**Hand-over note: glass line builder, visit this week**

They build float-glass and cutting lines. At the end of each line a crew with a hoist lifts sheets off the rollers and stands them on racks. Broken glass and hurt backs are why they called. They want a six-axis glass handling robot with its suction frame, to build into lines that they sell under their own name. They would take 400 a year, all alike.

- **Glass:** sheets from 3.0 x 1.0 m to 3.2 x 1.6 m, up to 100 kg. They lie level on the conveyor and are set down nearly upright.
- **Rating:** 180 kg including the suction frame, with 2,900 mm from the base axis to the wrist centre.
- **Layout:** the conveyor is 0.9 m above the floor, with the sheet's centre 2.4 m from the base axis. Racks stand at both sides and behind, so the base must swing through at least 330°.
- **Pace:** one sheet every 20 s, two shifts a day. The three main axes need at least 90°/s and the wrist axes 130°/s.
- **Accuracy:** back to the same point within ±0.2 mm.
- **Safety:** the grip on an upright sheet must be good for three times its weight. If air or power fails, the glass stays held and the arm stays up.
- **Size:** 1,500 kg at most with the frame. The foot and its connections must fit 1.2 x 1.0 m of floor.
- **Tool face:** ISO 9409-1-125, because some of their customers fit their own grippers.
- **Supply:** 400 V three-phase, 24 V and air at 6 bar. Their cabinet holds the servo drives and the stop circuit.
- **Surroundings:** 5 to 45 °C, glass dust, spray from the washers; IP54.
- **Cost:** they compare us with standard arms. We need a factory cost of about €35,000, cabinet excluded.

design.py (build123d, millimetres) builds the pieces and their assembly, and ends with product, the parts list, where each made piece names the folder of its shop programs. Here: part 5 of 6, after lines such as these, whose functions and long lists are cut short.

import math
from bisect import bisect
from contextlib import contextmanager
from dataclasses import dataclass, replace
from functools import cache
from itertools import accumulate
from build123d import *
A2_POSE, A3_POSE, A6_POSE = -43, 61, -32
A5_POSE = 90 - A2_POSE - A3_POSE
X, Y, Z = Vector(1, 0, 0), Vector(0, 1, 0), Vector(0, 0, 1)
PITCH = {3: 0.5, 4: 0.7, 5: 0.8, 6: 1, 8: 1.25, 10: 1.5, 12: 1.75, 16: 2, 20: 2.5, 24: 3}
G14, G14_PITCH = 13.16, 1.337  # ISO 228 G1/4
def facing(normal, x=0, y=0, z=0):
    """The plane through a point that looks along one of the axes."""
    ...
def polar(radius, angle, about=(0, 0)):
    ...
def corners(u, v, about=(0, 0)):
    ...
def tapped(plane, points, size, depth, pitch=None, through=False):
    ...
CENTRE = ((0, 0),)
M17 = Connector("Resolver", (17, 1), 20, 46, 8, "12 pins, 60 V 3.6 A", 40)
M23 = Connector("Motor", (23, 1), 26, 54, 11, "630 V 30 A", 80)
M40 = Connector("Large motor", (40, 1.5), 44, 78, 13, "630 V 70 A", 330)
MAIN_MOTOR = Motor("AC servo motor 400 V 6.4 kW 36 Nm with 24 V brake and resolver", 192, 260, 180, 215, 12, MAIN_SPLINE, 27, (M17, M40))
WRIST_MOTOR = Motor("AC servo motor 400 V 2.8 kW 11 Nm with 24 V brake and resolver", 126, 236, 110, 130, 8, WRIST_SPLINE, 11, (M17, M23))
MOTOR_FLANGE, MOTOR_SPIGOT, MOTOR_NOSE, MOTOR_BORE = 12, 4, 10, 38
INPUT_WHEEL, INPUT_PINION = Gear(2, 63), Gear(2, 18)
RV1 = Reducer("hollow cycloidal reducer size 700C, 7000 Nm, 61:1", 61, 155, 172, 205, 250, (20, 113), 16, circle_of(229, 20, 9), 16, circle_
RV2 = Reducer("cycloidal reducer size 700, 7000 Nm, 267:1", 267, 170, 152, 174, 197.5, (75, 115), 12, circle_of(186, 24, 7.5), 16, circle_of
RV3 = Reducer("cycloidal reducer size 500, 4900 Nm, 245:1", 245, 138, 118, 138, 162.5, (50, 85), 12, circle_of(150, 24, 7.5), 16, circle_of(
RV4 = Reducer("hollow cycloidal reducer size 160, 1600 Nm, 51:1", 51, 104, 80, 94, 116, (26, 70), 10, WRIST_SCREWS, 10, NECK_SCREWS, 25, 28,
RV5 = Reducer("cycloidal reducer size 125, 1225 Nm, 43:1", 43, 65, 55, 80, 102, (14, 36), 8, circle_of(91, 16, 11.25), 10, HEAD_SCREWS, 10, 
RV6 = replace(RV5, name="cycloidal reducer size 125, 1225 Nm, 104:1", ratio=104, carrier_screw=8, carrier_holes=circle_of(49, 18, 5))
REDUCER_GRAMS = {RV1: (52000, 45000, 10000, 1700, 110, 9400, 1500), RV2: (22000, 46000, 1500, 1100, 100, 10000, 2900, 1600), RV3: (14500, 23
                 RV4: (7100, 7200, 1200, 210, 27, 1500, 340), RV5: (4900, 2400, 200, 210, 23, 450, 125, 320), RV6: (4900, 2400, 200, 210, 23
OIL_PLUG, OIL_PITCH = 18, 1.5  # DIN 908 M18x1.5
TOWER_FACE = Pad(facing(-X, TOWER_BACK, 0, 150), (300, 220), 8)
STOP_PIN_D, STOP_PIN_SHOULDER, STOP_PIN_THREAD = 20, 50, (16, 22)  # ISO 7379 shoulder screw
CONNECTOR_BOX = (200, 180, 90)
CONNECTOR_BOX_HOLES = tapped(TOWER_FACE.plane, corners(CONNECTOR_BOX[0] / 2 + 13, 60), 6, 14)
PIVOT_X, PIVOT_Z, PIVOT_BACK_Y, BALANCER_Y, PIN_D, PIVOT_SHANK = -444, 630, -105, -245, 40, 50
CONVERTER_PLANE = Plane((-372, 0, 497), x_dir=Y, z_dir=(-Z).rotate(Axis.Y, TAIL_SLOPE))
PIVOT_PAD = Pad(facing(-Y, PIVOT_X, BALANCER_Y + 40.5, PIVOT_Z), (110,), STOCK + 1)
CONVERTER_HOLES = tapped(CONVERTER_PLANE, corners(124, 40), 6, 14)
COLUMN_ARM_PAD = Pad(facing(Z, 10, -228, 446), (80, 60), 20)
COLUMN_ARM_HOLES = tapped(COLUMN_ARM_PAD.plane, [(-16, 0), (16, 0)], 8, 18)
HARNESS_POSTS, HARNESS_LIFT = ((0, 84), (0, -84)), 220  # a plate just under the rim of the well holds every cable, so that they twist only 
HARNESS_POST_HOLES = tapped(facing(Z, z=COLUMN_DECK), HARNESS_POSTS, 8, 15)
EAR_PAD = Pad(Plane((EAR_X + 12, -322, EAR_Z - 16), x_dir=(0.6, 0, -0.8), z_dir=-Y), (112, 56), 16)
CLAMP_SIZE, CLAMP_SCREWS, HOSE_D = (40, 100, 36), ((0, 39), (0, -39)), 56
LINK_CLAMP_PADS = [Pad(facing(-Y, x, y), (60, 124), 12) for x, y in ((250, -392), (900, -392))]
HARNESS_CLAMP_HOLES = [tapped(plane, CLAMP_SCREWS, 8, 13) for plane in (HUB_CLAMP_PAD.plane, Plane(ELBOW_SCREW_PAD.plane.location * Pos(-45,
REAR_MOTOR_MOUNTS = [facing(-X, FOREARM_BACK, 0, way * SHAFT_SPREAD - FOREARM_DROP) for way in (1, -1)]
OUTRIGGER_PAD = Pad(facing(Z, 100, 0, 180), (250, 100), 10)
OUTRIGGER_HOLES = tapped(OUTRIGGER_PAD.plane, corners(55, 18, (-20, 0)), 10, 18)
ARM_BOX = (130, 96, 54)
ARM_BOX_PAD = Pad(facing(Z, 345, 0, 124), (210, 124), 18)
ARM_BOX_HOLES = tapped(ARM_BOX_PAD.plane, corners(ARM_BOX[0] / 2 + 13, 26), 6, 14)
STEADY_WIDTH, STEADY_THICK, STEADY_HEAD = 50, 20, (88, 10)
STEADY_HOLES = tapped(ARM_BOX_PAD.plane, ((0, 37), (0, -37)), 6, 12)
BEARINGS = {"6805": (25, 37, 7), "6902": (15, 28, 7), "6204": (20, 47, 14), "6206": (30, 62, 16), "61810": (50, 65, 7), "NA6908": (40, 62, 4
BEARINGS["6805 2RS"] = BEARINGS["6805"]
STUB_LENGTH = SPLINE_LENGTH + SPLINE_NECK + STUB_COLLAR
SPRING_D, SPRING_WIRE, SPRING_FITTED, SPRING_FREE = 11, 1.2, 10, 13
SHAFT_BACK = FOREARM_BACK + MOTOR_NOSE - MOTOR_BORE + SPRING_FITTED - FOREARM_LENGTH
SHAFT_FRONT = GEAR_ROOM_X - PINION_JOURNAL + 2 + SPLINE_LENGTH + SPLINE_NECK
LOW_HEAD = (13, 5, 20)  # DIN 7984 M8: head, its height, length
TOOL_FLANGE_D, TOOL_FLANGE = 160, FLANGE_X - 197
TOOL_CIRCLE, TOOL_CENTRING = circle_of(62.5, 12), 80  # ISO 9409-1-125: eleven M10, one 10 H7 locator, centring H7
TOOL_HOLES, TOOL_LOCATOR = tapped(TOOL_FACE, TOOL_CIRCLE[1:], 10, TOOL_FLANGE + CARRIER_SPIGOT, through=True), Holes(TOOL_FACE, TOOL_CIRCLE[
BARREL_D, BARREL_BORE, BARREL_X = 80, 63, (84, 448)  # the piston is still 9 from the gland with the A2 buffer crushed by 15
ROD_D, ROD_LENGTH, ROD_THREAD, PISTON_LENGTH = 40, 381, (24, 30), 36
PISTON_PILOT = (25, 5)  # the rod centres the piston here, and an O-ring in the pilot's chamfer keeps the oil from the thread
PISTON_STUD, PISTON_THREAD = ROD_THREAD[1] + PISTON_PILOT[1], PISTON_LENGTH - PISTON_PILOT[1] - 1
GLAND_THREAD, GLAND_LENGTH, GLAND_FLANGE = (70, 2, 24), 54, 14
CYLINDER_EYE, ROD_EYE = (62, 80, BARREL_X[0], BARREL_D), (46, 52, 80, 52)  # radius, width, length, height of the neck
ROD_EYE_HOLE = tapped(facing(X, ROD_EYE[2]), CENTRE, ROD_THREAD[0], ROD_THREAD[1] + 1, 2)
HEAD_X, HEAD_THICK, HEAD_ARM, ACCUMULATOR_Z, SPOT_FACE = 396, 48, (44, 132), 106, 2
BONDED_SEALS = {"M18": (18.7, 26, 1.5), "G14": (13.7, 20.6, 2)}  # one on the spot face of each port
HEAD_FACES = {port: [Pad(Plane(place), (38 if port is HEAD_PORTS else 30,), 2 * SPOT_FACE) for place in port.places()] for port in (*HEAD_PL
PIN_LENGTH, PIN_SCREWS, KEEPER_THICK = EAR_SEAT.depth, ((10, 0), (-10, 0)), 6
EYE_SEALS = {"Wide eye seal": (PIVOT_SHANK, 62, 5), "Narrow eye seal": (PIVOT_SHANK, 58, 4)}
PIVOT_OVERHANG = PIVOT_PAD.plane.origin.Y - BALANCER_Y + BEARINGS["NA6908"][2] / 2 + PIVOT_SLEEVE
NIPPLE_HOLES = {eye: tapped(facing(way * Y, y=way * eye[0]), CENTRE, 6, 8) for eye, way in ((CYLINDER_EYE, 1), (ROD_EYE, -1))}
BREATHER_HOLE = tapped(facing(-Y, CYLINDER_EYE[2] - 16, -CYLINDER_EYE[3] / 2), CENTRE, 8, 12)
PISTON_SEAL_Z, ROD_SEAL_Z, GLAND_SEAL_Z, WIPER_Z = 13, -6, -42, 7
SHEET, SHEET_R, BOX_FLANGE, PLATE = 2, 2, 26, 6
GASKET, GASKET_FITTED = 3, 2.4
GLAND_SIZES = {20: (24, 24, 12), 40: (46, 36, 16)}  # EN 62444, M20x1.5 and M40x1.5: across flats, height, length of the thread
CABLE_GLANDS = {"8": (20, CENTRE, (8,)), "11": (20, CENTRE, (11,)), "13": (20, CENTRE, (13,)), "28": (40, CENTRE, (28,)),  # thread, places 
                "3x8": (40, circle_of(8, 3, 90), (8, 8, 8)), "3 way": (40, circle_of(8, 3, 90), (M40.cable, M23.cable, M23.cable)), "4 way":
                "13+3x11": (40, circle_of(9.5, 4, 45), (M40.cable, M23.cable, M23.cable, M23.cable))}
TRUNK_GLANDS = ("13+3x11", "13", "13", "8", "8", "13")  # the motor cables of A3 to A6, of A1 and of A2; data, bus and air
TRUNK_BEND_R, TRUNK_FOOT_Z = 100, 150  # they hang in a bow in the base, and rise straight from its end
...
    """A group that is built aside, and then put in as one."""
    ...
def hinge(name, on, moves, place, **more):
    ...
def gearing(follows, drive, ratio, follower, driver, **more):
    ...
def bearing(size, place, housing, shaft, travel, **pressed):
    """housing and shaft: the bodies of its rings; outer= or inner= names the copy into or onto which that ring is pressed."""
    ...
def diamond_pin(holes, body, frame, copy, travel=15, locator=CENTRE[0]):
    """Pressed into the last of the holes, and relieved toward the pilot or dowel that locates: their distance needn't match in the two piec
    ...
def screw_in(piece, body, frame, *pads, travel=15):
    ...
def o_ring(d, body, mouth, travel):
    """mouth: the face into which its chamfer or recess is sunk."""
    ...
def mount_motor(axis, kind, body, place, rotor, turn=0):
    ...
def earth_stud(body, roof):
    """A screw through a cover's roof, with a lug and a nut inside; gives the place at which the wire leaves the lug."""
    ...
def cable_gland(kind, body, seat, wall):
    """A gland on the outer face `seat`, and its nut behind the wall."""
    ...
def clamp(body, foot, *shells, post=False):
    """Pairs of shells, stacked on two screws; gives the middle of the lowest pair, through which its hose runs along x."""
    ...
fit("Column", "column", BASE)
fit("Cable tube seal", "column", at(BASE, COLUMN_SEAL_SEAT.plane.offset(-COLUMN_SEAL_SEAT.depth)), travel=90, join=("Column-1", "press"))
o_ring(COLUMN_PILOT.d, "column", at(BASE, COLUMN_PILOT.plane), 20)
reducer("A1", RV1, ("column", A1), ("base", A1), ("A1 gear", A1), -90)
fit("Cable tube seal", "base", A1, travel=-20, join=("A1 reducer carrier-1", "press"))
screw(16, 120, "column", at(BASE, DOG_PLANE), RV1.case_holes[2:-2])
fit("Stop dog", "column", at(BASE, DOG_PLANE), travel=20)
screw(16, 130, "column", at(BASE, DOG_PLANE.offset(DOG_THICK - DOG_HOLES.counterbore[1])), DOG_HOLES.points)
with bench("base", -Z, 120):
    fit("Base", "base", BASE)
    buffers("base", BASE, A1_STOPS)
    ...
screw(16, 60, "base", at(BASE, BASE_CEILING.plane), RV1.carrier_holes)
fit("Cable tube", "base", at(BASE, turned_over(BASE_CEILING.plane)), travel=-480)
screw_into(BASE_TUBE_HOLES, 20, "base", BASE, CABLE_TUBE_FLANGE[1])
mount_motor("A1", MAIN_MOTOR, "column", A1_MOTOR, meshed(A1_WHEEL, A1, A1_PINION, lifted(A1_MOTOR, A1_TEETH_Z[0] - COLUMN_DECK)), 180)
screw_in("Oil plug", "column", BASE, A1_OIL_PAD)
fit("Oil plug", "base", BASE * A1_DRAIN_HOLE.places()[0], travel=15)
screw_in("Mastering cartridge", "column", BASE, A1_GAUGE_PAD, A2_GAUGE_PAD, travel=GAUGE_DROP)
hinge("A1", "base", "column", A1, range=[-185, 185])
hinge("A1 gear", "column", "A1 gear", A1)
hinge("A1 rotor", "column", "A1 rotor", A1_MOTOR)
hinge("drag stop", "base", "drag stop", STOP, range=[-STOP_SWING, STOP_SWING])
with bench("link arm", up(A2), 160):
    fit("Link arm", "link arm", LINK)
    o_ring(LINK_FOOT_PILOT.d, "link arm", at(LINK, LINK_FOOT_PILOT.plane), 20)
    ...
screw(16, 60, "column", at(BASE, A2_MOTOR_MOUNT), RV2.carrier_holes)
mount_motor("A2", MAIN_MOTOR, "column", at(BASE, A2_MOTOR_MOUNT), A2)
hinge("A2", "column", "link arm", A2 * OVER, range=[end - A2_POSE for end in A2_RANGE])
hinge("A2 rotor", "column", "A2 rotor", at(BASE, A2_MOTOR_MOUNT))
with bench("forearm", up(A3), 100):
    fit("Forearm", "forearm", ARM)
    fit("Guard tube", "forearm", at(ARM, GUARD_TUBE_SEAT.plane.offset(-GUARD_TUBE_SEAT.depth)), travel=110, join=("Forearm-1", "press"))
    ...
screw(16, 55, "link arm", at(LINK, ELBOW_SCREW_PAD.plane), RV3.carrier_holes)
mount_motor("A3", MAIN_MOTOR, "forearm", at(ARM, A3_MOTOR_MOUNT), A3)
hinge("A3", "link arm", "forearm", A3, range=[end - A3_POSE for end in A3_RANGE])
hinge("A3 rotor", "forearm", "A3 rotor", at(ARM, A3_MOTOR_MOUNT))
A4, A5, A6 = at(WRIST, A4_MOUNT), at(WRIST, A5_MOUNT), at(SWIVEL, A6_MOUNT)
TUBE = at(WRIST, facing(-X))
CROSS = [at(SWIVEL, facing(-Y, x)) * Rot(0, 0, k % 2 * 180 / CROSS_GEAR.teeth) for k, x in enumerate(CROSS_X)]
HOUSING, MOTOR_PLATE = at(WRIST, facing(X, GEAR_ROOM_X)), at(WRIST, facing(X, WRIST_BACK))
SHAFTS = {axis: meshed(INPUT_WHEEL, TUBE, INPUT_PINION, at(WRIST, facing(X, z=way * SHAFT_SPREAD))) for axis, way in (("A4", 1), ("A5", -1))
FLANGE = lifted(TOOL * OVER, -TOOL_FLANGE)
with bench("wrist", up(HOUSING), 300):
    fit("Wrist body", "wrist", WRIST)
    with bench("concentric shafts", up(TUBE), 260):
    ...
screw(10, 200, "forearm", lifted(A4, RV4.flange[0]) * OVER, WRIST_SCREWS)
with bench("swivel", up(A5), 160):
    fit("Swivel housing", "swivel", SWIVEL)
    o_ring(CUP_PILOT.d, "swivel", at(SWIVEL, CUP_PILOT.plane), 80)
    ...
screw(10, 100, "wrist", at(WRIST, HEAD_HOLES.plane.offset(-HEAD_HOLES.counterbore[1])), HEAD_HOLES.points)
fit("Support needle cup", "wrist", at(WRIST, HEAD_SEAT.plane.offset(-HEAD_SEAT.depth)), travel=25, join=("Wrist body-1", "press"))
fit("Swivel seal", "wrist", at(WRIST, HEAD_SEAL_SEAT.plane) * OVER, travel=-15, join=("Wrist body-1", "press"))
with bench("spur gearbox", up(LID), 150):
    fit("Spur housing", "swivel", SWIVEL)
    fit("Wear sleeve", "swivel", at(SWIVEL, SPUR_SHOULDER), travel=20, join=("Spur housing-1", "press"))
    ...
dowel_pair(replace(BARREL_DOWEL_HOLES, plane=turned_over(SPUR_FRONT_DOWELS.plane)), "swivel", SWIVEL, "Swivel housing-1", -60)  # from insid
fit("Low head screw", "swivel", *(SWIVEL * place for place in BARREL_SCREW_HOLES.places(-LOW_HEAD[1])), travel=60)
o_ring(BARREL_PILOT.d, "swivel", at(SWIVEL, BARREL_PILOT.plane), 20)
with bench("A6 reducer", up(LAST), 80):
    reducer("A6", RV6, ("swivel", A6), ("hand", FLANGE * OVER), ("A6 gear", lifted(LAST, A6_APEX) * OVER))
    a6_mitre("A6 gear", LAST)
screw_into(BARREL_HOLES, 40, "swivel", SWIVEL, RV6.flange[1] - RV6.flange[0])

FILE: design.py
with bench("tool flange", up(FLANGE), 15):
    fit("Tool flange", "hand", FLANGE)
    diamond_pin(TOOL_LOCATOR, "hand", FLANGE, "Tool flange-1")
screw(8, 20, "hand", lifted(FLANGE, TOOL_FLANGE - 9), RV6.carrier_holes)

STEADY = ARM * Pos(ARM_BOX_PAD.plane.origin) * facing(-X, STEADY_THICK / 2).location
with bench("shaft steady", up(ARM), 340):
    fit("Shaft steady", "forearm", STEADY)
    for k, (axis, seat) in enumerate(zip(SHAFTS, STEADY_SEATS)):
        floor = at(STEADY, seat.plane.offset(-seat.depth))
        bearing("6805 2RS", floor, "forearm", f"{axis} rotor", 15, outer="Shaft steady-1", inner=f"Shaft bush-{k + 1}")
        fit("Shaft bush", f"{axis} rotor", floor, travel=15, join=(f"Shaft tube-{k + 1}", "press"))
screw_into(STEADY_HOLES, 20, "forearm", ARM, STEADY_HEAD[1])
for (axis, place), mount in zip(SHAFTS.items(), REAR_MOTOR_MOUNTS):
    with bench(f"{axis} connecting shaft", up(TUBE), 1220):
        tube = fit("Shaft tube", f"{axis} rotor", lifted(place, SHAFT_BACK + STUB_LENGTH))
        for end in (lifted(place, SHAFT_BACK), lifted(place, SHAFT_FRONT) * OVER):
            fit("Shaft stub", f"{axis} rotor", end, travel=-25, join=(tube, "weld"))  # TIG, all round; then dressed flush, straightened and balanced
    fit("Shaft spring", f"{axis} rotor", lifted(place, SHAFT_BACK - SPRING_FITTED), travel=-15)
    mount_motor(axis, WRIST_MOTOR, "forearm", at(ARM, mount), place)

# The ranges are the arm's own. A4 and A6 have no hard stop; with this frame's hose on, the controller's soft limits are set to half a turn either way.
hinge("A4", "forearm", "wrist", A4 * OVER, range=[-350, 350])
hinge("A5", "wrist", "swivel", A5, range=[-125 - A5_POSE, 125 - A5_POSE])
hinge("A6", "swivel", "hand", A6, range=[-350 - A6_POSE, 350 - A6_POSE])
for name, on, place in (("A4 gear", "forearm", HOUSING), ("A4 rotor", "forearm", SHAFTS["A4"]), ("A5 gear", "wrist", A5), ("A5 shaft", "wrist", HOUSING), ("A5 rotor", "forearm", SHAFTS["A5"]),
                        ("A6 gear", "swivel", A6), *((body, "swivel", place) for place, body in zip(CROSS, TRAIN)), ("A6 rotor", "wrist", HOUSING)):
    hinge(name, on, name, place)
INPUT_RATIO = INPUT_WHEEL.teeth / INPUT_PINION.teeth
gearing("A4 gear", "A4", RV4.ratio, "A4 input gear-1", "A4 reducer carrier-1", unit=True)
gearing("A4 rotor", "A4 gear", -INPUT_RATIO, "Input pinion-1", "A4 wheel-1")
gearing("A5 gear", "A5", -RV5.ratio, "A5 input gear-1", "A5 reducer cover-1", unit=True)
gearing("A5 shaft", "A5 gear", 1, "A5 mitre pinion-1", "A5 mitre wheel-1")
gearing("A5 rotor", "A5 shaft", -INPUT_RATIO, "Input pinion-2", "A5 wheel-1")
gearing("A6 gear", "A6", RV6.ratio, "A6 input gear-1", "A6 reducer carrier-1", unit=True)
gearing("A6 second gear", "A6 gear", 1, "A6 mitre gear-3", "A6 mitre gear-4")
gearing("A6 idler", "A6 second gear", -1, "Idler-1", "Cross shaft-2")
gearing("A6 first gear", "A6 idler", -1, "Cross shaft-1", "Idler-1")
gearing("A6 rotor", "A6 first gear", 1, "A6 mitre gear-1", "A6 mitre gear-2")

# ---------------------------------------------------------------- counterbalance
STROKE = at(BALANCER, facing(X))
REAR_PIN, FRONT_PIN = at(BASE, PIVOT_PAD.plane.offset(PIVOT_OVERHANG)) * Rot(0, 0, 90), at(LINK, EAR_PAD.plane) * Pos(-20, 0)
REAR_EYE, FRONT_EYE = at(BALANCER, facing(-Y)), at(BALANCER, facing(-Y, BALANCER_LENGTH)) * Rot(0, 0, 180)
HEAD, GLAND, PISTON = lifted(STROKE, HEAD_X), lifted(STROKE, BARREL_X[1]), lifted(STROKE, ROD_X - PISTON_LENGTH)
PIVOT_BACK = at(BASE, facing(Y, PIVOT_X, PIVOT_BACK_Y, PIVOT_Z))
fit("Pivot pin", "column", REAR_PIN, travel=70, join=("Column-1", "press"))
fit("Heavy washer", "column", PIVOT_BACK, travel=260)
screw(16, 60, "column", lifted(PIVOT_BACK, 6), CENTRE)  # draws the pin's collar onto the column

with bench("counterbalance", up(REAR_EYE), 200):
    fit("Barrel", "cylinder", lifted(STROKE, BARREL_X[0]))
    joins.append([*put(stand("Cylinder eye", "cylinder", REAR_EYE), -up(STROKE), 20), "Barrel-1", "weld"])  # MAG, all round
    fit("Cylinder head", "cylinder", HEAD, travel=80, join=("Barrel-1", "weld"))  # oil-tight, all round on both faces
    with bench("piston rod", up(STROKE), 260):
        fit("Piston rod", "rod", lifted(STROKE, ROD_X))
        o_ring(PISTON_PILOT[0], "rod", lifted(PISTON, PISTON_LENGTH), -40)
        fit("Piston", "rod", PISTON, travel=-40)
        fit("Piston seal", "rod", lifted(PISTON, PISTON_SEAL_Z), travel=-30)
    with bench("gland", up(STROKE), 290):
        fit("Gland", "cylinder", GLAND)
        fit("Rod seal", "cylinder", lifted(GLAND, ROD_SEAL_Z), travel=25)
        fit("Wiper", "cylinder", lifted(GLAND, WIPER_Z), travel=15)
        fit("Gland seal", "cylinder", lifted(GLAND, GLAND_SEAL_Z), travel=-20)
    fit("Bellows", "rod", lifted(STROKE, BELLOWS_X), travel=230, join=("Piston rod-1", "press"))
    fit("Bellows clip", "rod", lifted(STROKE, BELLOWS_X + BELLOWS_LENGTH - 7.5), travel=45, join=("Bellows-1", "clamp"))
    put(stand("Rod eye", "rod", FRONT_EYE), up(STROKE), 40)
    for place, eye, copy, body, held, pin in ((REAR_EYE, CYLINDER_EYE, "Cylinder eye-1", "cylinder", "column", "Pivot pin-1"), (FRONT_EYE, ROD_EYE, "Rod eye-1", "rod", "link arm", "Balancer pin-1")):
        bearing("NA6908", lifted(place, -20), body, held, 70, outer=copy, inner=pin)
        for (seal, size), side in zip(EYE_SEALS.items(), (place * OVER, place)):
            fit(seal, body, lifted(side, -20.5 - size[2]), travel=-25, join=(copy, "press"))
        screw_in("Grease nipple", body, place, NIPPLE_HOLES[eye])
    for side in (FRONT_EYE, FRONT_EYE * OVER):
        fit("Eye spacer", "link arm", lifted(side, 20), travel=15, join=("Balancer pin-1", "press"))
    screw_in("Breather", "cylinder", REAR_EYE, BREATHER_HOLE)
    MOUTHS = [HEAD * place for port in HEAD_FACES for place in port.places()]
    for mouth, piece, size in zip(MOUTHS, ["Gallery plug"] * 2 + ["Accumulator"] * 2 + ["Oil gauge", "Filling valve"], ["M18"] * 4 + ["G14"] * 2):
        fit(f"Bonded seal {size}", "cylinder", mouth, travel=15)
        fit(piece, "cylinder", lifted(mouth, BONDED_SEALS[size][2]), travel=15)
order[-1]["turn"] = {"at": list(PIVOT), "axis": list(up(REAR_EYE)), "angle": 14}  # onto the pivot pin, and down into the fork
fit("Balancer pin", "link arm", FRONT_PIN, travel=150, join=("Link arm-1", "press"))
fit("Pivot sleeve", "column", REAR_PIN * OVER, travel=-30, join=("Pivot pin-1", "press"))
fit("Pivot cap", "column", REAR_PIN, travel=15)
screw(8, 20, "column", lifted(REAR_PIN, KEEPER_THICK), PIN_SCREWS)
fit("Keeper", "link arm", at(LINK, EAR_PAD.plane), travel=25)
screw(8, 20, "link arm", at(LINK, EAR_PAD.plane.offset(KEEPER_THICK)), KEEPER_SCREWS)
ROD_TRAVEL = [BARREL_X[0] + PISTON_LENGTH - ROD_X, BARREL_X[1] - GLAND_LENGTH - ROD_X]
hinge("balancer swing", "column", "cylinder", REAR_EYE)
joints.append({"name": "balancer rod", "type": "slide", "on": "cylinder", "moves": "rod", "at": list(GLAND.position), "axis": list(up(STROKE)), "range": ROD_TRAVEL})

# ---------------------------------------------------------------- boxes, board and hose holders
TOWER = at(BASE, TOWER_FACE.plane)
PANEL = lifted(TOWER, PLATE + GASKET_FITTED + CONNECTOR_BOX[2])
EARTH = BASE * EARTH_HOLE.places(PLATE)[0]
with bench("gland plate", up(TOWER), 50):
    fit("Gland plate", "base", TOWER)
    for kind, spot in zip(TRUNK_GLANDS, TRUNK_ON_BASE):
        cable_gland(kind, "base", TOWER * Pos(*spot) * OVER, PLATE)
fit("Earth lug", "base", EARTH, travel=10)
screw_into(EARTH_HOLE, 20, "base", BASE, PLATE + 2)
fit("Connector gasket", "base", lifted(TOWER, PLATE), travel=20)
with bench("connector box", up(TOWER), 30):
    fit("Connector box", "base", lifted(PANEL, -CONNECTOR_BOX[2]))
    fit("Power socket", "base", PANEL * Pos(*POWER_SOCKET_AT), travel=25)
    screw(4, 12, "base", lifted(PANEL, 4), POWER_SOCKET_SCREWS)
    fit("Lock nut", "base", *(PANEL * Pos(*spot, -SHEET) * OVER for spot in POWER_SOCKET_SCREWS), travel=10)
    PANEL_LUG = earth_stud("base", PANEL * Pos(*PANEL_STUD))
    for piece, spot in zip(("Data socket", "Data socket", "Air inlet"), PANEL_SPOTS):
        fit(piece, "base", PANEL * Pos(*spot), travel=20)
    fit("Thin nut", "base", *(PANEL * Pos(*spot, -SHEET) * OVER for spot in PANEL_SPOTS), travel=20)
screw_into(CONNECTOR_BOX_HOLES, 20, "base", BASE, PLATE + GASKET_FITTED + SHEET)

HARNESS_PLATE = at(BASE, HARNESS_POST_HOLES.plane.offset(HARNESS_LIFT + PLATE))
HARNESS_SEATS = [HARNESS_PLATE * Pos(*spot) * Rot(0, 0, 90) for spot in TRUNK_ON_COLUMN]  # turned so that the cables of one gland don't cross
fit("Harness post", "column", *(BASE * place for place in HARNESS_POST_HOLES.places()), travel=15)
with bench("harness plate", Z, 30):
    fit("Harness plate", "column", lifted(HARNESS_PLATE, -PLATE))
    for kind, seat in zip(TRUNK_GLANDS, HARNESS_SEATS):
        cable_gland(kind, "column", seat, PLATE)
screw(8, 16, "column", HARNESS_PLATE, HARNESS_POSTS)

CONVERTER = at(BASE, CONVERTER_PLANE.offset(ARM_THICK))
BOARD = CONVERTER * Pos(*BOARD_AT, BOARD_LIFT)
CONVERTER_GLAND = CONVERTER * Pos(*CONVERTER_GLAND_AT, -ARM_THICK) * OVER
with bench("converter box", up(CONVERTER), 45):
    fit("Converter plate", "column", at(BASE, CONVERTER_PLANE))
    cable_gland("4 way", "column", CONVERTER_GLAND, ARM_THICK)
    fit("Standoff", "column", *(BOARD * Pos(*spot, -BOARD_LIFT) for spot in BOARD_SCREWS), travel=8)
    fit("Converter board", "column", BOARD, travel=10)
    screw(3, 6, "column", lifted(BOARD, BOARD_SIZE[2]), BOARD_SCREWS)
    fit("Converter gasket", "column", CONVERTER, travel=30)
    fit("Converter cover", "column", lifted(CONVERTER, GASKET_FITTED), travel=40)
    screw(6, 12, "column", lifted(CONVERTER, GASKET_FITTED + SHEET), CONVERTER_COVER_SCREWS)
screw_into(CONVERTER_HOLES, 20, "column", BASE, ARM_THICK)
HOSE_ARM, OUTRIGGER, ARM_COVER = at(BASE, COLUMN_ARM_PAD.plane), at(ARM, OUTRIGGER_PAD.plane), at(ARM, ARM_BOX_PAD.plane.offset(GASKET_FITTED))
fit("Hose arm", "column", HOSE_ARM, travel=20)
screw_into(COLUMN_ARM_HOLES, 25, "column", BASE, ARM_THICK)
ARM_PORTS = {kind: at(ARM_COVER, spot.offset(SHEET)) for kind, spot in ARM_BOX_SPOTS.items()}
fit("Arm box gasket", "forearm", at(ARM, ARM_BOX_PAD.plane), travel=30)
with bench("arm box", up(ARM), 30):
    fit("Arm box", "forearm", ARM_COVER)
    for kind, seat in ARM_PORTS.items():
        cable_gland(kind, "forearm", seat, SHEET)
    fit("Distributor", "forearm", lifted(ARM_COVER, ARM_BOX[2] - SHEET), travel=-60)
    screw(4, 12, "forearm", lifted(ARM_COVER, ARM_BOX[2]), DISTRIBUTOR_SCREWS)
    ARM_BOX_LUG = earth_stud("forearm", ARM_COVER * Pos(*ARM_BOX_STUD, ARM_BOX[2]) * Rot(0, 0, 180))
screw_into(ARM_BOX_HOLES, 16, "forearm", ARM, GASKET_FITTED + SHEET)
fit("Outrigger", "forearm", OUTRIGGER, travel=20)
screw_into(OUTRIGGER_HOLES, 25, "forearm", ARM, ARM_THICK)
HOSE_CLAMPS = [clamp("column", CONVERTER * Pos(*CONVERTER_CLAMP_AT) * Rot(0, 0, 180)), clamp("column", HOSE_ARM * Pos(0, -HOSE_ARM_REACH, ARM_THICK), "Clamp half", "Harness clamp"),
               *(clamp("link arm", at(LINK, pad.plane)) for pad in LINK_CLAMP_PADS), clamp("forearm", OUTRIGGER * Pos(OUTRIGGER_CLAMP_X, 0, ARM_THICK)),
               clamp("forearm", OUTRIGGER * OUTRIGGER_SLOPE * Pos(OUTRIGGER_REACH - 22, 0, ARM_THICK), post=True)]
HARNESS_CLAMPS = [lifted(HOSE_CLAMPS[1], CLAMP_SIZE[2] + HARNESS_CLAMP), *(clamp("link arm", at(LINK, holes.plane), "Harness clamp", post=True) for holes in HARNESS_CLAMP_HOLES)]

# ---------------------------------------------------------------- suction frame
BEAMS = [TOOL * Rot(0, 0, turn) * Pos(0, BEAM_Y, BEAM_TOP) for turn in (0, 180)]
CROSSBARS = [TOOL * Pos(x, 0, CROSSBAR_TOP) * Rot(0, 0, 90) for x in CROSSBAR_X]
VALVES = BEAMS[0] * Pos(VALVE_BOX_X, -VALVE_BOX_INBOARD, PLATE)
VALVE_PORTS = [at(VALVES, spot) for spot in wall_spots(VALVE_BOX, VALVE_BOX_GROMMETS, VALVE_BOX_GROMMET_Z)]


def slot_nuts(bar, length, spots):
    """Slides nuts into a profile's grooves."""
    put(stand("Slot nut", "hand", *(lifted(bar * spot, -SLOT_LIP) for spot in spots)), bar.x_axis.direction, length)


def end_caps(bar, length, copy):
    for way in (1, -1):
        fit("End cap", "hand", at(bar, facing(way * X, way * length / 2, 0, -PROFILE[1] / 2)), travel=15, join=(copy, "press"))


with bench("suction frame", -Z, 30):
    fit("Adapter plate", "hand", TOOL)
    for k in (1, 2):
        with bench(f"crossbar {k}", -Z, 20):
            bar = fit("Crossbar", "hand", CROSSBARS[k])
            slot_nuts(CROSSBARS[k], CROSSBAR_LENGTH, [Pos(y, 0) for _, y in ADAPTER_BAR_HOLES.points[:3]])
            end_caps(CROSSBARS[k], CROSSBAR_LENGTH, bar)
    screw(8, 35, "hand", TOOL, ADAPTER_BAR_HOLES.points)
    for k, beam in enumerate(BEAMS):
        side = facing(Y, SENSOR_X, PROFILE[0] / 2).location
        top = [*CROSSBAR_X, *(x + u for x in MANIFOLD_X for u, _ in MANIFOLD_HOLES.points), *(VALVE_BOX_X + u for u, _ in VALVE_PLATE_SCREWS if not k)]
        under = [(x + u, 0) for x in CUP_X for u, _ in CUP_SCREWS]
        stems = [beam * Pos(x, CUP_REACH, -PROFILE[1] - CUP_BRACKET) for x in CUP_X]
        with bench(f"beam {k + 1}", -Z, 200):
            bar = fit("Beam", "hand", beam)
            slot_nuts(beam, BEAM_LENGTH, [*(Pos(x, 0) for x in top), *(Pos(x, 0, -PROFILE[1]) * OVER for x, _ in under), *(side * Pos(*spot) for spot in SENSOR_SCREWS)])
            end_caps(beam, BEAM_LENGTH, bar)
            fit("Cup bracket", "hand", *(stem * Pos(0, -CUP_REACH) for stem in stems), travel=-15)
            screw(8, 20, "hand", lifted(beam, -PROFILE[1] - CUP_BRACKET) * OVER, under)
            fit("Cup stem", "hand", *stems, travel=-70)
            fit("Thin nut", "hand", *(lifted(stem, CUP_BRACKET) for stem in stems), travel=60)
            for stem in stems:
                put(stand("Cup fitting", "hand", lifted(stem, STEM_FOOT)) + stand("Suction cup", "hand", lifted(stem, STEM_FOOT)), -Z, 15)
            for block_place in (beam * Pos(x, 0) for x in MANIFOLD_X):
                fit("Manifold", "hand", block_place, travel=15)
                screw(8, 30, "hand", lifted(block_place, MANIFOLD[2] - 10), MANIFOLD_HOLES.points)
                for outlet in MANIFOLD_OUTLETS:
                    fit("Push in fitting", "hand", at(block_place, outlet.plane), travel=12)
                o_ring(10, "hand", block_place * MANIFOLD_INLET.places()[0], 10)
                fit("Ejector", "hand", lifted(block_place, MANIFOLD[2]), travel=15)
                screw_into(EJECTOR_HOLES, 70, "hand", block_place, EJECTOR[2])
            fit("Sensor bracket", "hand", beam * side, travel=15)
            screw(8, 16, "hand", lifted(beam * side, PLATE), SENSOR_SCREWS)
            fit("Edge sensor", "hand", at(beam * side, SENSOR_SEAT), travel=25)
            fit("Thin nut", "hand", at(beam * side, SENSOR_SEAT.offset(-PLATE)) * OVER, travel=20)
    for k in (0, 3):
        end_caps(CROSSBARS[k], CROSSBAR_LENGTH, fit("Crossbar", "hand", CROSSBARS[k], travel=20))
    screw(8, 75, "hand", lifted(TOOL, CROSSBAR_TOP - 15), [(x, way * BEAM_Y) for x in CROSSBAR_X for way in (1, -1)])
    fit("Valve plate", "hand", lifted(VALVES, -PLATE), travel=15)
    screw(8, 16, "hand", VALVES, VALVE_PLATE_SCREWS)
    fit("Valve terminal", "hand", VALVES, travel=15)
    screw(6, 16, "hand", lifted(VALVES, 10), VALVE_SCREWS)
    INLET = at(VALVES, facing(X, VALVE_BOX[0] / 2, 0, HOSE_INLET[1]))
    with bench("valve box", Z, 120):
        fit("Valve box", "hand", VALVES)
        fit("Hose fitting", "hand", INLET, travel=20)
        fit("Hose nut", "hand", lifted(INLET, -SHEET) * OVER, travel=20)
        for spot in VALVE_PORTS:
            fit("Grommet", "hand", spot, travel=10)
    screw(6, 8, "hand", lifted(VALVES, SHEET), VALVE_COVER_SCREWS)
    fit("Air gauge", "hand", at(VALVES, VALVE_GAUGE_PORT.plane), travel=30)
screw(10, 40, "hand", lifted(TOOL, CROSSBAR_TOP) * OVER, TOOL_CIRCLE[1:])

# ================================================================ cables, hoses and tubes
FRAMES = {"base": BASE, "column": BASE, "link arm": LINK, "forearm": ARM, "hand": TOOL}
JACKET, CONDUIT, TUBING, EARTH_WIRE = "black rubber", "#1d1d20 plastic", "white plastic", "#b9c41e plastic"
cables = []


def via(body, *points, frame=None):
    return [[body, list(((frame or FRAMES[body]) * Pos(point)).position)] for point in points]


def port(body, place, *heights):
    """A straight run along a place's z, through these heights in turn."""
    way = up(place) * math.copysign(1, heights[-1] - heights[0])
    return [[body, list(lifted(place, z).position), list(way)] for z in heights]


def cable(d, finish, *runs):
    cables.append({"d": d, "finish": finish, "through": [point for run in runs for point in run]})


def through(kind, body, seat, hole=0):
    """Out through a cable gland."""
    size, spots, _ = CABLE_GLANDS[kind]
    return port(body, seat * Pos(*spots[hole]), -GLAND_SIZES[size][2], GLAND_SIZES[size][1])


def back(run):
    return [[body, point, [-c for c in way]] for body, point, way in run[::-1]]


def into(body, plug):
    return port(body, plug, 12, -14)


def riser(k, hole=0):
    """From a socket of the connector box by the gland plate to the harness plate. The bow in the base gives slack, and the upright run twists with A1."""
    kind, spot = TRUNK_GLANDS[k], TRUNK_ON_BASE[k]
    u, v = CABLE_GLANDS[kind][1][hole]
    x, y = TRUNK_IN_TUBE[k][0] - v, TRUNK_IN_TUBE[k][1] + u
    seat, low = TOWER * Pos(*spot) * OVER, TRUNK_FOOT_Z - TRUNK_BEND_R - x
    knee_x, knee_z = polar(TRUNK_BEND_R + x, -45, (-TRUNK_BEND_R, TRUNK_FOOT_Z))
    return [*port("base", PANEL * Pos(*spot) * Pos(u, -v), -14 if spot in PANEL_SPOTS else -18, -30), *through(kind, "base", seat, hole),
            *via("base", (TRUNK_BOW_X, TRUNK_BOW_Y[k] + u, (seat.position.Z + v + low) / 2)), *port("base", at(BASE, facing(X, -TRUNK_BEND_R, y, low)), -10, 0),
            *via("base", (knee_x, y, knee_z)), *port("base", BASE * Pos(x, y), TRUNK_FOOT_Z, 224),
            *port("column", BASE * Pos(x, y), 440, 470), *through(kind, "column", HARNESS_SEATS[k], hole)]


def from_converter(socket):
    """Out of the converter box. The jacket ends in the gland, and the bare pairs go on in a loop to their socket."""
    hole = ("A1", "data", "arm", "A2").index(socket)
    jacket, mouth = through("4 way", "column", CONVERTER_GLAND, hole), facing(X, BOARD_SIZE[0] / 2, BOARD_SOCKETS[socket], 6)
    u, v = CABLE_GLANDS["4 way"][1][hole]
    crest = CONVERTER_GLAND_AT[0] + u, (CONVERTER_GLAND_AT[1] - v + BOARD_SOCKETS[socket]) / 2, 26
    cable(3, JACKET, back(jacket)[1:], via("column", crest, frame=CONVERTER), port("column", at(BOARD, mouth), 2, -1))
    return jacket


def arm_lead(kind, hole=0):
    """From the distributor out through a gland of the arm box."""
    size, spots, _ = CABLE_GLANDS[kind]
    return port("forearm", ARM_PORTS[kind] * Pos(*spots[hole]), -DISTRIBUTOR_GAP - SHEET, GLAND_SIZES[size][1])


def up_the_arm(d):
    """From clamp to clamp: a loop at the A2 hub, clear of the walls inside the link arm, and a loop at the A3 hub to the distributor."""
    lane = HARNESS_LANES[d]
    column, hub, elbow = (port(body, at(place, facing(X, 0, lane)), -20, 20) for body, place in zip(("column", "link arm", "link arm"), HARNESS_CLAMPS))
    sag = via("column", (105, lane - 348, 543 + lane / 4)) + via("link arm", (-217, lane / 2 - 290, lane + 39), (-149, -253, lane + 39), (lane / 2 - 54, -248, lane + 47))
    return [*column, *sag, *hub, *via("link arm", (200, -268, lane - 70), (600, -300, lane)), *elbow,
            *via("forearm", (30 - lane, -350, 55 + lane / 2), (100 - lane, -410, 110 + lane), (240 - lane, -385, 150), (347 - 1.8 * lane, -245, 153)), *back(arm_lead(str(d)))]


# Rails, all from the controller's cabinet by the sockets of the connector box:
#   400 V three-phase servo outputs, one a motor: A1 to A3 29 A at standstill (66 A peak) on 4 mm2, by contacts of 70 A and more in power socket,
#   distributor and M40 plugs; A4 to A6 9 A (23 A peak) on 2.5 mm2, by M23 plugs of 30 A. The resolvers have M17 plugs, which fit no power socket.
#   24 V 6 A brake output: a 1 mm2 pair in each motor cable, 1.1 A a main brake and 0.8 A a wrist brake. The brakes close without current.
#   24 V 0.5 A and the drive bus: data socket, data cable, converter board. The board excites and reads the six resolvers and winding sensors.
#   24 V 2 A and the field bus: second data socket, bus cable, energy hose, valve terminal, which switches the four ejectors and reads their vacuum switches and both edge sensors.
#   6 bar air: air inlet, air line, energy hose, valve terminal, ejectors. Earth: 16 mm2 from the power socket to the lug on the base.
#   Connector box and arm box have earth studs of their own, and each motor cable has an earth core, which also earths the casting under its motor.
# The cabinet holds the fuses of all rails (the board has one more) and the two-channel stop circuit, which cuts the servo outputs and the
# brake output; the ejectors' check valves then keep the vacuum.
for hole, d in enumerate(CABLE_GLANDS[TRUNK_GLANDS[0]][2]):
    cable(d, JACKET, riser(0, hole))
# Above their gland these four run on unbroken to the arm box in a close sleeve with sealed ends, and are drawn as one
cable(28, CONDUIT, port("column", lifted(HARNESS_SEATS[0], GLAND_SIZES[40][1]), 0, 5),
      via("column", (-14, -33, 784), (-54, -45, 826), (-160, -70, 845), (-290, -66, 815), (-346, -32, 712), (-346, -62, 618), (-338, -135, 570), (-322, -240, 545), (-250, -345, 548), (-130, -378, 548)), up_the_arm(28))
cable(13, JACKET, riser(1), via("column", (-68, 4, 797), (-160, 12, 835), (-245, 22, 822)), into("column", plugs["A1"][1]))
cable(13, JACKET, riser(2), via("column", (46, 13, 753), (89, 34, 767), (130, 51, 740), (164, 52, 688), (198, 59, 663), (221, 78, 654)), into("column", plugs["A2"][1]))
cable(8, JACKET, riser(3), via("column", (-20, 20, 758), (-80, 34, 782), (-180, 50, 790), (-290, 54, 725), (-316, 56, 590)), back(from_converter("data")))
cable(8, JACKET, from_converter("A1"), via("column", (-326, 62, 590), (-332, 25, 680), (-322, -5, 742), (-296, -18, 764), (-270, -23, 752)), into("column", plugs["A1"][0]))
cable(8, JACKET, from_converter("A2"), via("column", (-300, 66, 580), (-300, 80, 680), (-240, 85, 750), (-100, 80, 760), (60, 76, 740), (195, 90, 705)), into("column", plugs["A2"][0]))
cable(11, JACKET, from_converter("arm"), via("column", (-315, 25, 560), (-302, -30, 590), (-298, -125, 582), (-292, -235, 552), (-232, -322, 548), (-130, -350, 548)), up_the_arm(11))
cable(13, JACKET, arm_lead("3 way", 0), via("forearm", (297, 148, 126), (241, 170, 63), (222, 110, 12), (161, 84, 15)), into("forearm", plugs["A3"][1]))
cable(8, JACKET, arm_lead("3x8", 0), via("forearm", (345, 145, 138), (260, 178, 105), (190, 140, 50), (145, 120, 26)), into("forearm", plugs["A3"][0]))
cable(11, JACKET, arm_lead("3 way", 1), via("forearm", (275, 128, 160), (150, 135, 165), (-60, 130, 150), (-190, 112, 85)), into("forearm", plugs["A4"][1]))
cable(8, JACKET, arm_lead("3x8", 1), via("forearm", (320, 145, 160), (150, 152, 160), (-60, 145, 140), (-185, 120, 55)), into("forearm", plugs["A4"][0]))
cable(11, JACKET, arm_lead("3 way", 2), via("forearm", (288, 134, 174), (150, 140, 180), (-70, 150, 155), (-160, 140, 30), (-205, 112, -80)), into("forearm", plugs["A5"][1]))
cable(8, JACKET, arm_lead("3x8", 2), via("forearm", (332, 154, 172), (150, 160, 174), (-60, 165, 140), (-145, 150, 10), (-195, 118, -112)), into("forearm", plugs["A5"][0]))
for d, plug, y in zip((8, 11), plugs["A6"], (-6, 6)):
    cable(d, JACKET, port("forearm", ARM_COVER * Pos(18, y), DISTRIBUTOR_Z, -20), via("forearm", (376, 13 + y, 66), (425, 54 + y, 20 + y), (540, 74, -36 + 2 * y)), into("forearm", plug))
cable(7, EARTH_WIRE, port("base", PANEL * Pos(-8, -38), -18, -24), via("base", (-508, 0, 204), (-483, 24, 218)), port("base", at(EARTH, facing(-X, -8, 0, 4)), 6, 0))
cable(4, EARTH_WIRE, port("base", at(PANEL, facing(-Y, 16, -44, -8)), 0, 4), port("base", PANEL_LUG, 6, 0))
cable(4, EARTH_WIRE, port("forearm", at(ARM_COVER, facing(Y, 20, DISTRIBUTOR[1] / 2, ARM_BOX[2] - 6)), 0, 1), port("forearm", ARM_BOX_LUG, 4, 0))

HOSE_PORTS = [at(place, facing(X)) for place in HOSE_CLAMPS]
for d, k, lane in ((8, 4, 10), (13, 5, -8)):
    cable(d, JACKET, riser(k), via("column", (TRUNK_ON_COLUMN[k][0] - 14, 48 - lane / 4, 758), (-65, 65, 800 + lane), (-190, 85, 820 + lane), (-315, 80, 740), (-350, 88, 635), (-360, 135, 590 + lane), (-405, 190, 565), (-472, 178, 535)),
          port("column", HOSE_PORTS[0] * Pos(lane, 0), -190, -30))
    cable(d, JACKET, port("hand", INLET * Pos(lane, 0), 30, -VALVE_BOX[0] / 2 + 40))
cable(HOSE_D, CONDUIT, port("column", HOSE_PORTS[0], -40, 20), via("column", (-428, -295, 508), (-250, -368, 494)), port("column", HOSE_PORTS[1], -20, 20), via("column", (250, -420, 535)),
      via("link arm", (70, -450, -25)), port("link arm", HOSE_PORTS[2], -20, 20), via("link arm", (575, -446, 0)), port("link arm", HOSE_PORTS[3], -20, 20), via("link arm", (1100, -450, 45)),
      via("forearm", (-90, -375, 150), (-70, -215, 255), (30, -55, 245)), port("forearm", HOSE_PORTS[4], -20, 20), via("forearm", (470, 0, 266)), port("forearm", HOSE_PORTS[5], -20, 20),
      via("forearm", (880, -5, 285), (1049, -50, 205), (1255, -110, 115), (1459, -180, 90), (1690, -190, 130)), via("hand", (640, 0, 228), (945, 62, 232), (1073, 72, 200), (1132, 140, 100), (1073, 218, 1)), port("hand", INLET, 41, 40)[1:])

AIR_PORT, LEAD_PORT = VALVE_PORTS[1:]
CUP_ROUTES = {(0, 0, 1250): [(515, 45, 14), (540, 115, -5), (700, 150, -30), (1000, 120, 0), (1170, 85, 50)], (0, 1, 750): [(430, 135, 14), (580, 165, 30), (690, 130, 95), (742, 88, 75)],
              (0, 2, 250): [(272, 12, 24), (260, 2, 55), (256, -6, 100), (253, 34, 140), (250, 74, 100)], (1, 0, -250): [(-600, 30, 16), (-420, 60, 30), (-310, 75, 60)],
              (1, 1, -750): [(-828, 115, 25), (-805, 145, 70), (-772, 120, 108), (-752, 80, 70)], (1, 2, -1250): [(-1020, 25, 18), (-1110, 55, 50), (-1200, 73, 65)]}

# on the far beam two tubes stand in loops, with length to spare for moving their cups
SPARE_ROUTES = {(0, 0, 1250): [(620, 14, 16), (810, 14, 32), (915, 20, 140), (990, 35, 265), (1130, 58, 275), (1238, 73, 150)],
                (0, 1, 750): [(440, 125, 14), (700, 130, 12), (960, 90, 25), (1060, 75, 150), (1030, 75, 340), (900, 75, 415), (785, 75, 340), (750, 75, 150)]}
for k, beam in enumerate(BEAMS):
    for (block_index, outlet, x), route in {**CUP_ROUTES, **(SPARE_ROUTES if k else {})}.items():
        fitting = at(beam * Pos(MANIFOLD_X[block_index], 0), MANIFOLD_OUTLETS[outlet].plane)
        cable(10, TUBING, port("hand", fitting, 6, 23), via("hand", *route, frame=beam), port("hand", beam * Pos(x, CUP_REACH, -PROFILE[1] - CUP_BRACKET), STEM_TOP + 1, STEM_TOP - 16))
EJECTOR_ROUTES = [[(650, 90, -20), (520, 140, 60), (415, 275, 95)], [(620, 70, -15), (300, 175, 10), (-300, 200, 10), (-620, 250, 30), (-770, 300, 100)],
                  [(630, 20, -15), (300, -175, 10), (-150, -215, 25), (-330, -290, 100)], [(705, 50, -25), (760, -150, 40), (815, -265, 100)]]
for (beam, x), route, (u, v) in zip([(beam, x) for beam in BEAMS for x in MANIFOLD_X], EJECTOR_ROUTES, corners(6, 6)):
    top = beam * Pos(x, 10, MANIFOLD[2] + EJECTOR[2])
    cable(10, TUBING, port("hand", AIR_PORT * Pos(u, v), -23, 12), via("hand", *route), port("hand", top, 30, -16))
    cable(5, JACKET, port("hand", LEAD_PORT * Pos(u, v), -23, 12), via("hand", *((a + 14, b - 12, c) for a, b, c in route)), port("hand", top * Pos(16, 0), 30, 0))
for beam, u, route in zip(BEAMS, (11, -11), ([(820, 100, -45), (1100, 200, -20), (1330, 330, 0), (1378, 366, -80)], [(700, 0, -30), (300, -200, -8), (-300, -220, -8), (-1000, -240, 10), (-1320, -330, -2), (-1378, -366, -80)])):
    cable(5, JACKET, port("hand", LEAD_PORT * Pos(u, 0), -23, 12), via("hand", *route), port("hand", at(beam * side, SENSOR_SEAT), 90, 50))

# ================================================================ pieces
ORANGE, BLACK, STEEL, ALUMINIUM = "#e8622c paint", "#232326 paint", "ground steel", "#d9dce0 anodised aluminium"


def made(material, finish, *names, **more):
    return {name: {"folder": name.lower().replace(" ", "_"), "material": material, "finish": finish, **more} for name in names}


def bought(what, material, finish, grams, *threads, **more):
    return {"bought": what, "material": material, "finish": finish, "grams": round(grams, 1), **({"threads": list(threads)} if threads else {}), **more}


def thread(male, d, pitch, z0, z1, place=Location()):
    return {"male": male, "d": d, "pitch": pitch, "from": list(lifted(place, z0).position), "to": list(lifted(place, z1).position)}


def threads_of(holes):
    return [thread(False, holes.d, holes.pitch, 0, -holes.depth, place) for place in holes.places()]


def motor_pieces(size, kind):
    ports = [thread(False, 16, 1.5, 0, -10, socket.location) for socket in kind.sockets]
    tie = [thread(False, 8, PITCH[8], MOTOR_BORE - MOTOR_NOSE, MOTOR_BORE - MOTOR_NOSE + 20)] if kind is MAIN_MOTOR else []
    parts = [("housing", "aluminium", BLACK, 210, ports), ("cap", "aluminium", BLACK, 70, []), ("stator", "electrical steel", "copper", 340, []), ("rotor", "steel", STEEL, 240, tie),
             ("bearing", "bearing steel", STEEL, 10, []), ("brake", "steel", "zinc steel", 110, []), ("resolver", "steel", "brass", 10, [])]
    return {f"{size} motor {part}": bought(kind.name, material, finish, share * kind.kg, *more) for part, material, finish, share, more in parts}


def reducer_pieces(axis, rv):
    end = threads_of(SUN_END_HOLES[rv]) if rv in SUN_END_HOLES else []
    parts = [("reducer case", "steel", ORANGE, []), ("reducer carrier", "steel", STEEL, threads_of(carrier_threads(rv))), ("input gear", "hardened steel", STEEL, end),
             ("main bearing", "bearing steel", STEEL, []), ("reducer seal", "rubber FKM", "black rubber", []), ("cycloid disc", "bearing steel", STEEL, []),
             ("crankshaft", "hardened steel", STEEL, []), ("reducer cover", "steel", "zinc steel", [])]
    return {f"{axis} {part}": bought(rv.name, material, finish, grams, *more) for (part, material, finish, more), grams in zip(parts, REDUCER_GRAMS[rv])}


def bearing_pieces(size):
    d, outside, width = BEARINGS[size]
    if size in ("6805", "6902", "6204"):
        return {f"Bearing {size} {ring}": {"bought": f"BEARING {size}"} for ring in ("outer", "inner")}
    name = f"{'needle roller' if size.startswith('NA') else 'sealed ball' if size.endswith('RS') else 'open ball'} bearing {size}, {d} x {outside} x {width}"
    return {f"Bearing {size} {ring}": bought(name, "bearing steel", STEEL, share * (outside ** 2 - d ** 2) * width) for ring, share in (("outer", 0.003), ("inner", 0.0015))}


pieces = {
    **made("ductile iron", BLACK, "Base"),
    **made("ductile iron", ORANGE, "Column", "Link arm", "Forearm", "Wrist body", "Input housing", "Motor plate"),
    **made("aluminium A356", ORANGE, "Swivel housing", "Spur housing", "Spur lid"),  # T6, from the foundry
    **made("case-hardening steel 16MnCr5", STEEL, "A1 pinion", "Input pinion", "A4 wheel", "A5 wheel", "Cross shaft", "Idler", "Wear sleeve"),
    **made("alloy steel 42CrMo4", "blackened steel", "Tube shaft", "Centre shaft", "Tool flange", "Balancer pin", "Pivot pin", "Eye spacer", "Stop dog", "Stop lever"),
    **made("structural steel S355", "oiled steel", "Shaft tube"),
    **made("alloy steel 42CrMo4", "oiled steel", "Shaft stub"),
    **made("structural steel S355", "blackened steel", "Guard tube"),
    **made("ductile iron", "blackened steel", "Cable tube"),
    **made("structural steel S355", BLACK, "Cylinder eye", "Cylinder head", "Pivot cap", "Keeper", "Converter plate", "Hose arm", "Stop cover", "Gland plate", "Harness plate"),
    **made("rubber EPDM", "black rubber", "Connector gasket", "Converter gasket", "Arm box gasket"),
    **made("structural steel S355", BLACK, "Barrel", threads=[thread(False, *GLAND_THREAD[:2], BARREL_LENGTH - GLAND_THREAD[2], BARREL_LENGTH)]),
    **made("ductile iron", "blackened steel", "Gland", threads=[thread(True, *GLAND_THREAD[:2], -GLAND_THREAD[2], -5)]),
    **made("ductile iron", "blackened steel", "Piston", threads=[thread(False, ROD_THREAD[0], 2, 0, PISTON_THREAD)]),
    **made("alloy steel 42CrMo4", "chrome", "Piston rod", threads=[thread(True, ROD_THREAD[0], 2, z, z + ROD_THREAD[1] - 5) for z in (-PISTON_STUD, ROD_LENGTH + 5)]),
    **made("steel C45", BLACK, "Rod eye", threads=threads_of(ROD_EYE_HOLE)),
    **made("spring steel", "blackened steel", "Shaft spring"),
    **made("steel DC01", BLACK, "Connector box", "Converter cover", "Arm box"),
    **made("structural steel S355", ORANGE, "Outrigger"),
    **made("FR4", "green", "Converter board"),
    **made("aluminium 6063-T6", ALUMINIUM, "Beam", "Crossbar"),
    **made("aluminium 6061-T6", ORANGE, "Adapter plate"),
    **made("aluminium 6061-T6", ALUMINIUM, "Manifold", "Shaft steady"),
    **made("aluminium 5052-H32", ALUMINIUM, "Cup bracket", "Valve plate"),
    **made("aluminium 5052-H32", "#ccd8e8 paint", "Valve box", "Sensor bracket"),
    **motor_pieces("Main", MAIN_MOTOR),
    **motor_pieces("Wrist", WRIST_MOTOR),
    **{name: piece for k, rv in enumerate((RV1, RV2, RV3, RV4, RV5, RV6)) for name, piece in reducer_pieces(f"A{k + 1}", rv).items()},
    **{name: piece for size in BEARINGS for name, piece in bearing_pieces(size).items()},
    **{name: {"bought": "ISO4762 " + name.split()[1]} for name in places if name.startswith("Screw ")},
    "Low head screw": bought("low head socket screw DIN 7984 M8x20", "steel", "blackened steel", 11, thread(True, 8, PITCH[8], 0, -LOW_HEAD[2])),
    "Dowel 8x20": {"bought": "ISO2338 8x20"},
    "Diamond pin 8x20": bought("diamond locating pin 8 x 20, shank p6, head g6", "hardened steel", STEEL, 6.2),
    "Diamond pin 10x20": bought("diamond locating pin 10 x 20, shank p6, head g6", "hardened steel", STEEL, 9.6),
    "Thin nut": bought("lock nut M20x1.5", "steel", "zinc steel", 18, thread(False, *PANEL_THREAD, 0, 6)),
    "Key 8x20": bought("parallel key DIN6885 A 8 x 7 x 20, steel C45", "steel C45", STEEL, 8),
    **{f"Shim {d}x{outside}": bought(f"shim ring DIN 988 {d} x {outside}, thickness to suit", "spring steel", STEEL, 0.003 * (outside ** 2 - d ** 2)) for d, outside in ((14, 20), (16, 22), (30, 40))},
    "Large washer M5": bought("large washer ISO 7093 M5", "steel", "zinc steel", 1.5),
    "Large washer M6": bought("large washer ISO 7093 M6", "steel", "zinc steel", 2.8),
    "Circlip": bought("internal circlip DIN 472 62 x 2", "spring steel", "blackened steel", 14, flexible=True),
    **{name: bought("needle roller thrust bearing 14 x 27 x 2, with two hardened washers 1 thick", "bearing steel", STEEL, grams) for name, grams in (("Thrust washer", 3.3), ("Thrust cage", 4))},
    "Needle cup": bought("drawn cup needle bearing with seal HK1414-RS, 14 x 20 x 14", "bearing steel", STEEL, 12),
    "Support needle cup": bought("drawn cup needle bearing HK6012, 60 x 68 x 12", "bearing steel", STEEL, 49),
    "A5 mitre pinion": bought("mitre gear module 2.5, 22 teeth, hardened and lapped, bore 30 keyed", "hardened steel", STEEL, 250),
    "A5 mitre wheel": bought("mitre gear module 2.5, 22 teeth, hardened and lapped, bore 16 splined", "hardened steel", STEEL, 190),
    "A6 mitre gear": bought("mitre gear module 2, 18 teeth, hardened and lapped, hexagon bore 12", "hardened steel", STEEL, 65),
    "Cable tube seal": bought("rotary shaft seal 90 x 110 x 12, type A, FKM", "rubber FKM", "black rubber", 60),
    "Pinion seal": bought("rotary shaft seal 25 x 35 x 7, type A, FKM", "rubber FKM", "black rubber", 7),
    "Neck seal": bought("rotary shaft seal 34 x 72 x 10, type A, FKM", "rubber FKM", "black rubber", 40),
    "Swivel seal": bought("rotary shaft seal 60 x 72 x 7, type A, FKM", "rubber FKM", "black rubber", 16),
    "Pinion cap": bought("sealing cap DIN 443 18", "steel", "zinc steel", 3.5),
    **{name: {"bought": "ORING " + name.split()[1]} for name in places if name.startswith("O-ring ")},
    "Shaft bush": bought("rubber grommet 20 x 25 for a 7 plate", "rubber NBR", "black rubber", 3),
    "Breather": bought("sintered breather plug M8", "brass", "brass", 8, thread(True, BREATHER_HOLE.d, BREATHER_HOLE.pitch, 0, -8)),
    "Heavy washer": bought("heavy washer DIN 6340 17 x 45 x 6", "steel", "blackened steel", 64),
    "Lock nut": {"bought": "ISO10511 M4"},
    "Oil plug": bought("magnetic screw plug M18x1.5 with sealing ring", "steel", "zinc steel", 30, thread(True, OIL_PLUG, OIL_PITCH, 0, -10)),
    "Buffer": bought("polyurethane buffer 50 x 40 x 25, 95 Shore A, on a steel plate", "polyurethane", "#e6dfc8 plastic", 53),
    "Buffer plate": bought("polyurethane buffer 50 x 40 x 25, 95 Shore A, on a steel plate", "steel", "zinc steel", 90),
    "Shoulder screw": bought("shoulder screw 20 x 50, M16, ISO 7379, 12.9", "hardened steel", "blackened steel", 230, thread(True, STOP_PIN_THREAD[0], 2, 0, -STOP_PIN_THREAD[1])),
    "Mastering cartridge": bought("mastering cartridge M12 with feeler and cap", "steel", "zinc steel", 85, thread(True, 12, 1.75, 0, -11)),
    "Accumulator": bought("hydraulic diaphragm accumulator 0.95 L 350 bar, nitrogen at 120 bar, M18x1.5", "steel", BLACK, 3600, thread(True, 18, 1.5, 0, -11)),
    "Oil gauge": bought("back-entry pressure gauge 63, 0 to 400 bar, G1/4", "stainless steel", "white paint", 210, thread(True, G14, G14_PITCH, 0, -11)),
    "Air gauge": bought("back-entry air gauge 63, 0 to 10 bar, G1/4", "steel", BLACK, 130, thread(True, G14, G14_PITCH, 0, -9)),
    "Filling valve": bought("filling coupling G1/4 with cap and bursting disc for 330 bar, give or take 5%", "steel", "#e3d419 plastic", 70, thread(True, G14, G14_PITCH, 0, -11)),
    "Bellows": bought("rod bellows 96 x 40, 40 to 320 long, with a vent, and a band clip on its cuff", "rubber NBR", "black rubber", 150, flexible=True),
    "Bellows clip": bought("stepless hose clip 46 x 7", "stainless steel", "stainless steel", 6),
    "Piston seal": bought("piston seal 63 x 53 x 10", "rubber NBR", "black rubber", 10),
    "Rod seal": bought("rod seal 40 x 48 x 7", "rubber NBR", "black rubber", 4),
    "Gland seal": bought("static seal 60 x 65 x 4", "rubber NBR", "black rubber", 2),
    "Wiper": bought("rod wiper 40 x 48 x 4", "rubber NBR", "black rubber", 2.5),
    "Gallery plug": bought("hydraulic screw plug M18x1.5, 400 bar", "steel", "zinc steel", 33, thread(True, OIL_PLUG, OIL_PITCH, 0, -12)),
    "Bonded seal M18": bought("bonded seal M18, 18.7 x 26 x 1.5, steel with nitrile lip, 400 bar", "steel", "zinc steel", 2.2),
    "Bonded seal G14": bought("bonded seal G1/4, 13.7 x 20.6 x 2, steel with nitrile lip, 400 bar", "steel", "zinc steel", 2.1),
    **{name: bought("grease seal {} x {} x {}, NBR".format(*size), "rubber NBR", "black rubber", size[1] - size[0]) for name, size in EYE_SEALS.items()},
    "Pivot sleeve": bought("hardened inner ring IR 40 x 50 x 22", "bearing steel", STEEL, 120),
    "Grease nipple": bought("grease nipple M6, DIN 71412 A", "steel", "zinc steel", 3.1, thread(True, 6, 1, 0, -5.5)),
    **{f"{size.name} socket": bought(f"angled M{size.thread[0]} receptacle, keyed, {size.rating}", "zinc", "nickel", size.grams, thread(True, 16, 1.5, 0, -8),
                                     thread(True, *size.thread, 0, 12, size.mouth.location)) for size in (M17, M23, M40)},
    **{f"{size.name} plug": bought(f"M{size.thread[0]} cable plug, keyed, {size.rating}", "zinc", "nickel", size.grams, thread(False, *size.thread, 0, 12)) for size in (M17, M23, M40)},
    "Power socket": bought("modular rectangular connector 24B for six motors and brakes, 690 V 70 A", "aluminium", "grey paint", 380),
    "Data socket": bought("17-pin panel socket M20, 24 V 9 A", "brass", "nickel", 60, thread(True, *PANEL_THREAD, 0, -14)),
    "Air inlet": bought("bulkhead air coupling M20x1.5, 10 bar", "brass", "brass", 70, thread(True, *PANEL_THREAD, 0, -14)),
    "Earth lug": bought("ring terminal M8, 16 mm2", "copper", "tin", 2.6),
    "Bonding lug": bought("ring terminal M4, 4 mm2", "copper", "tin", 0.6),
    "Standoff": bought("hexagon standoff M3 x 10, male and female", "brass", "nickel", 2, thread(True, 3, 0.5, 0, -5), thread(False, 3, 0.5, BOARD_LIFT, 3)),
    "Distributor": bought("plug-in distributor block for four motor and four resolver leads, keyed, 630 V 76 A", "PA6", "grey plastic", 240, *threads_of(tapped(facing(Z), DISTRIBUTOR_SCREWS, 4, 12))),
    "Grommet": bought("rubber grommet 31 x 36", "rubber", "black rubber", 5),
    **{f"Cable gland {kind}": bought(f"cable gland M{size}x1.5, long thread, IP68, with strain relief, for cables of {' + '.join(map(str, sizes))}", "PA6", "black plastic", {20: 12, 40: 62}[size],
                                     thread(True, size, 1.5, 0, -GLAND_SIZES[size][2])) for kind, (size, _, sizes) in CABLE_GLANDS.items()},
    **{f"Gland nut M{size}": bought(f"lock nut M{size}x1.5 for a cable gland", "PA6", "black plastic", grams, thread(False, size, 1.5, 0, 5)) for size, grams in ((20, 1.2), (40, 3.5))},
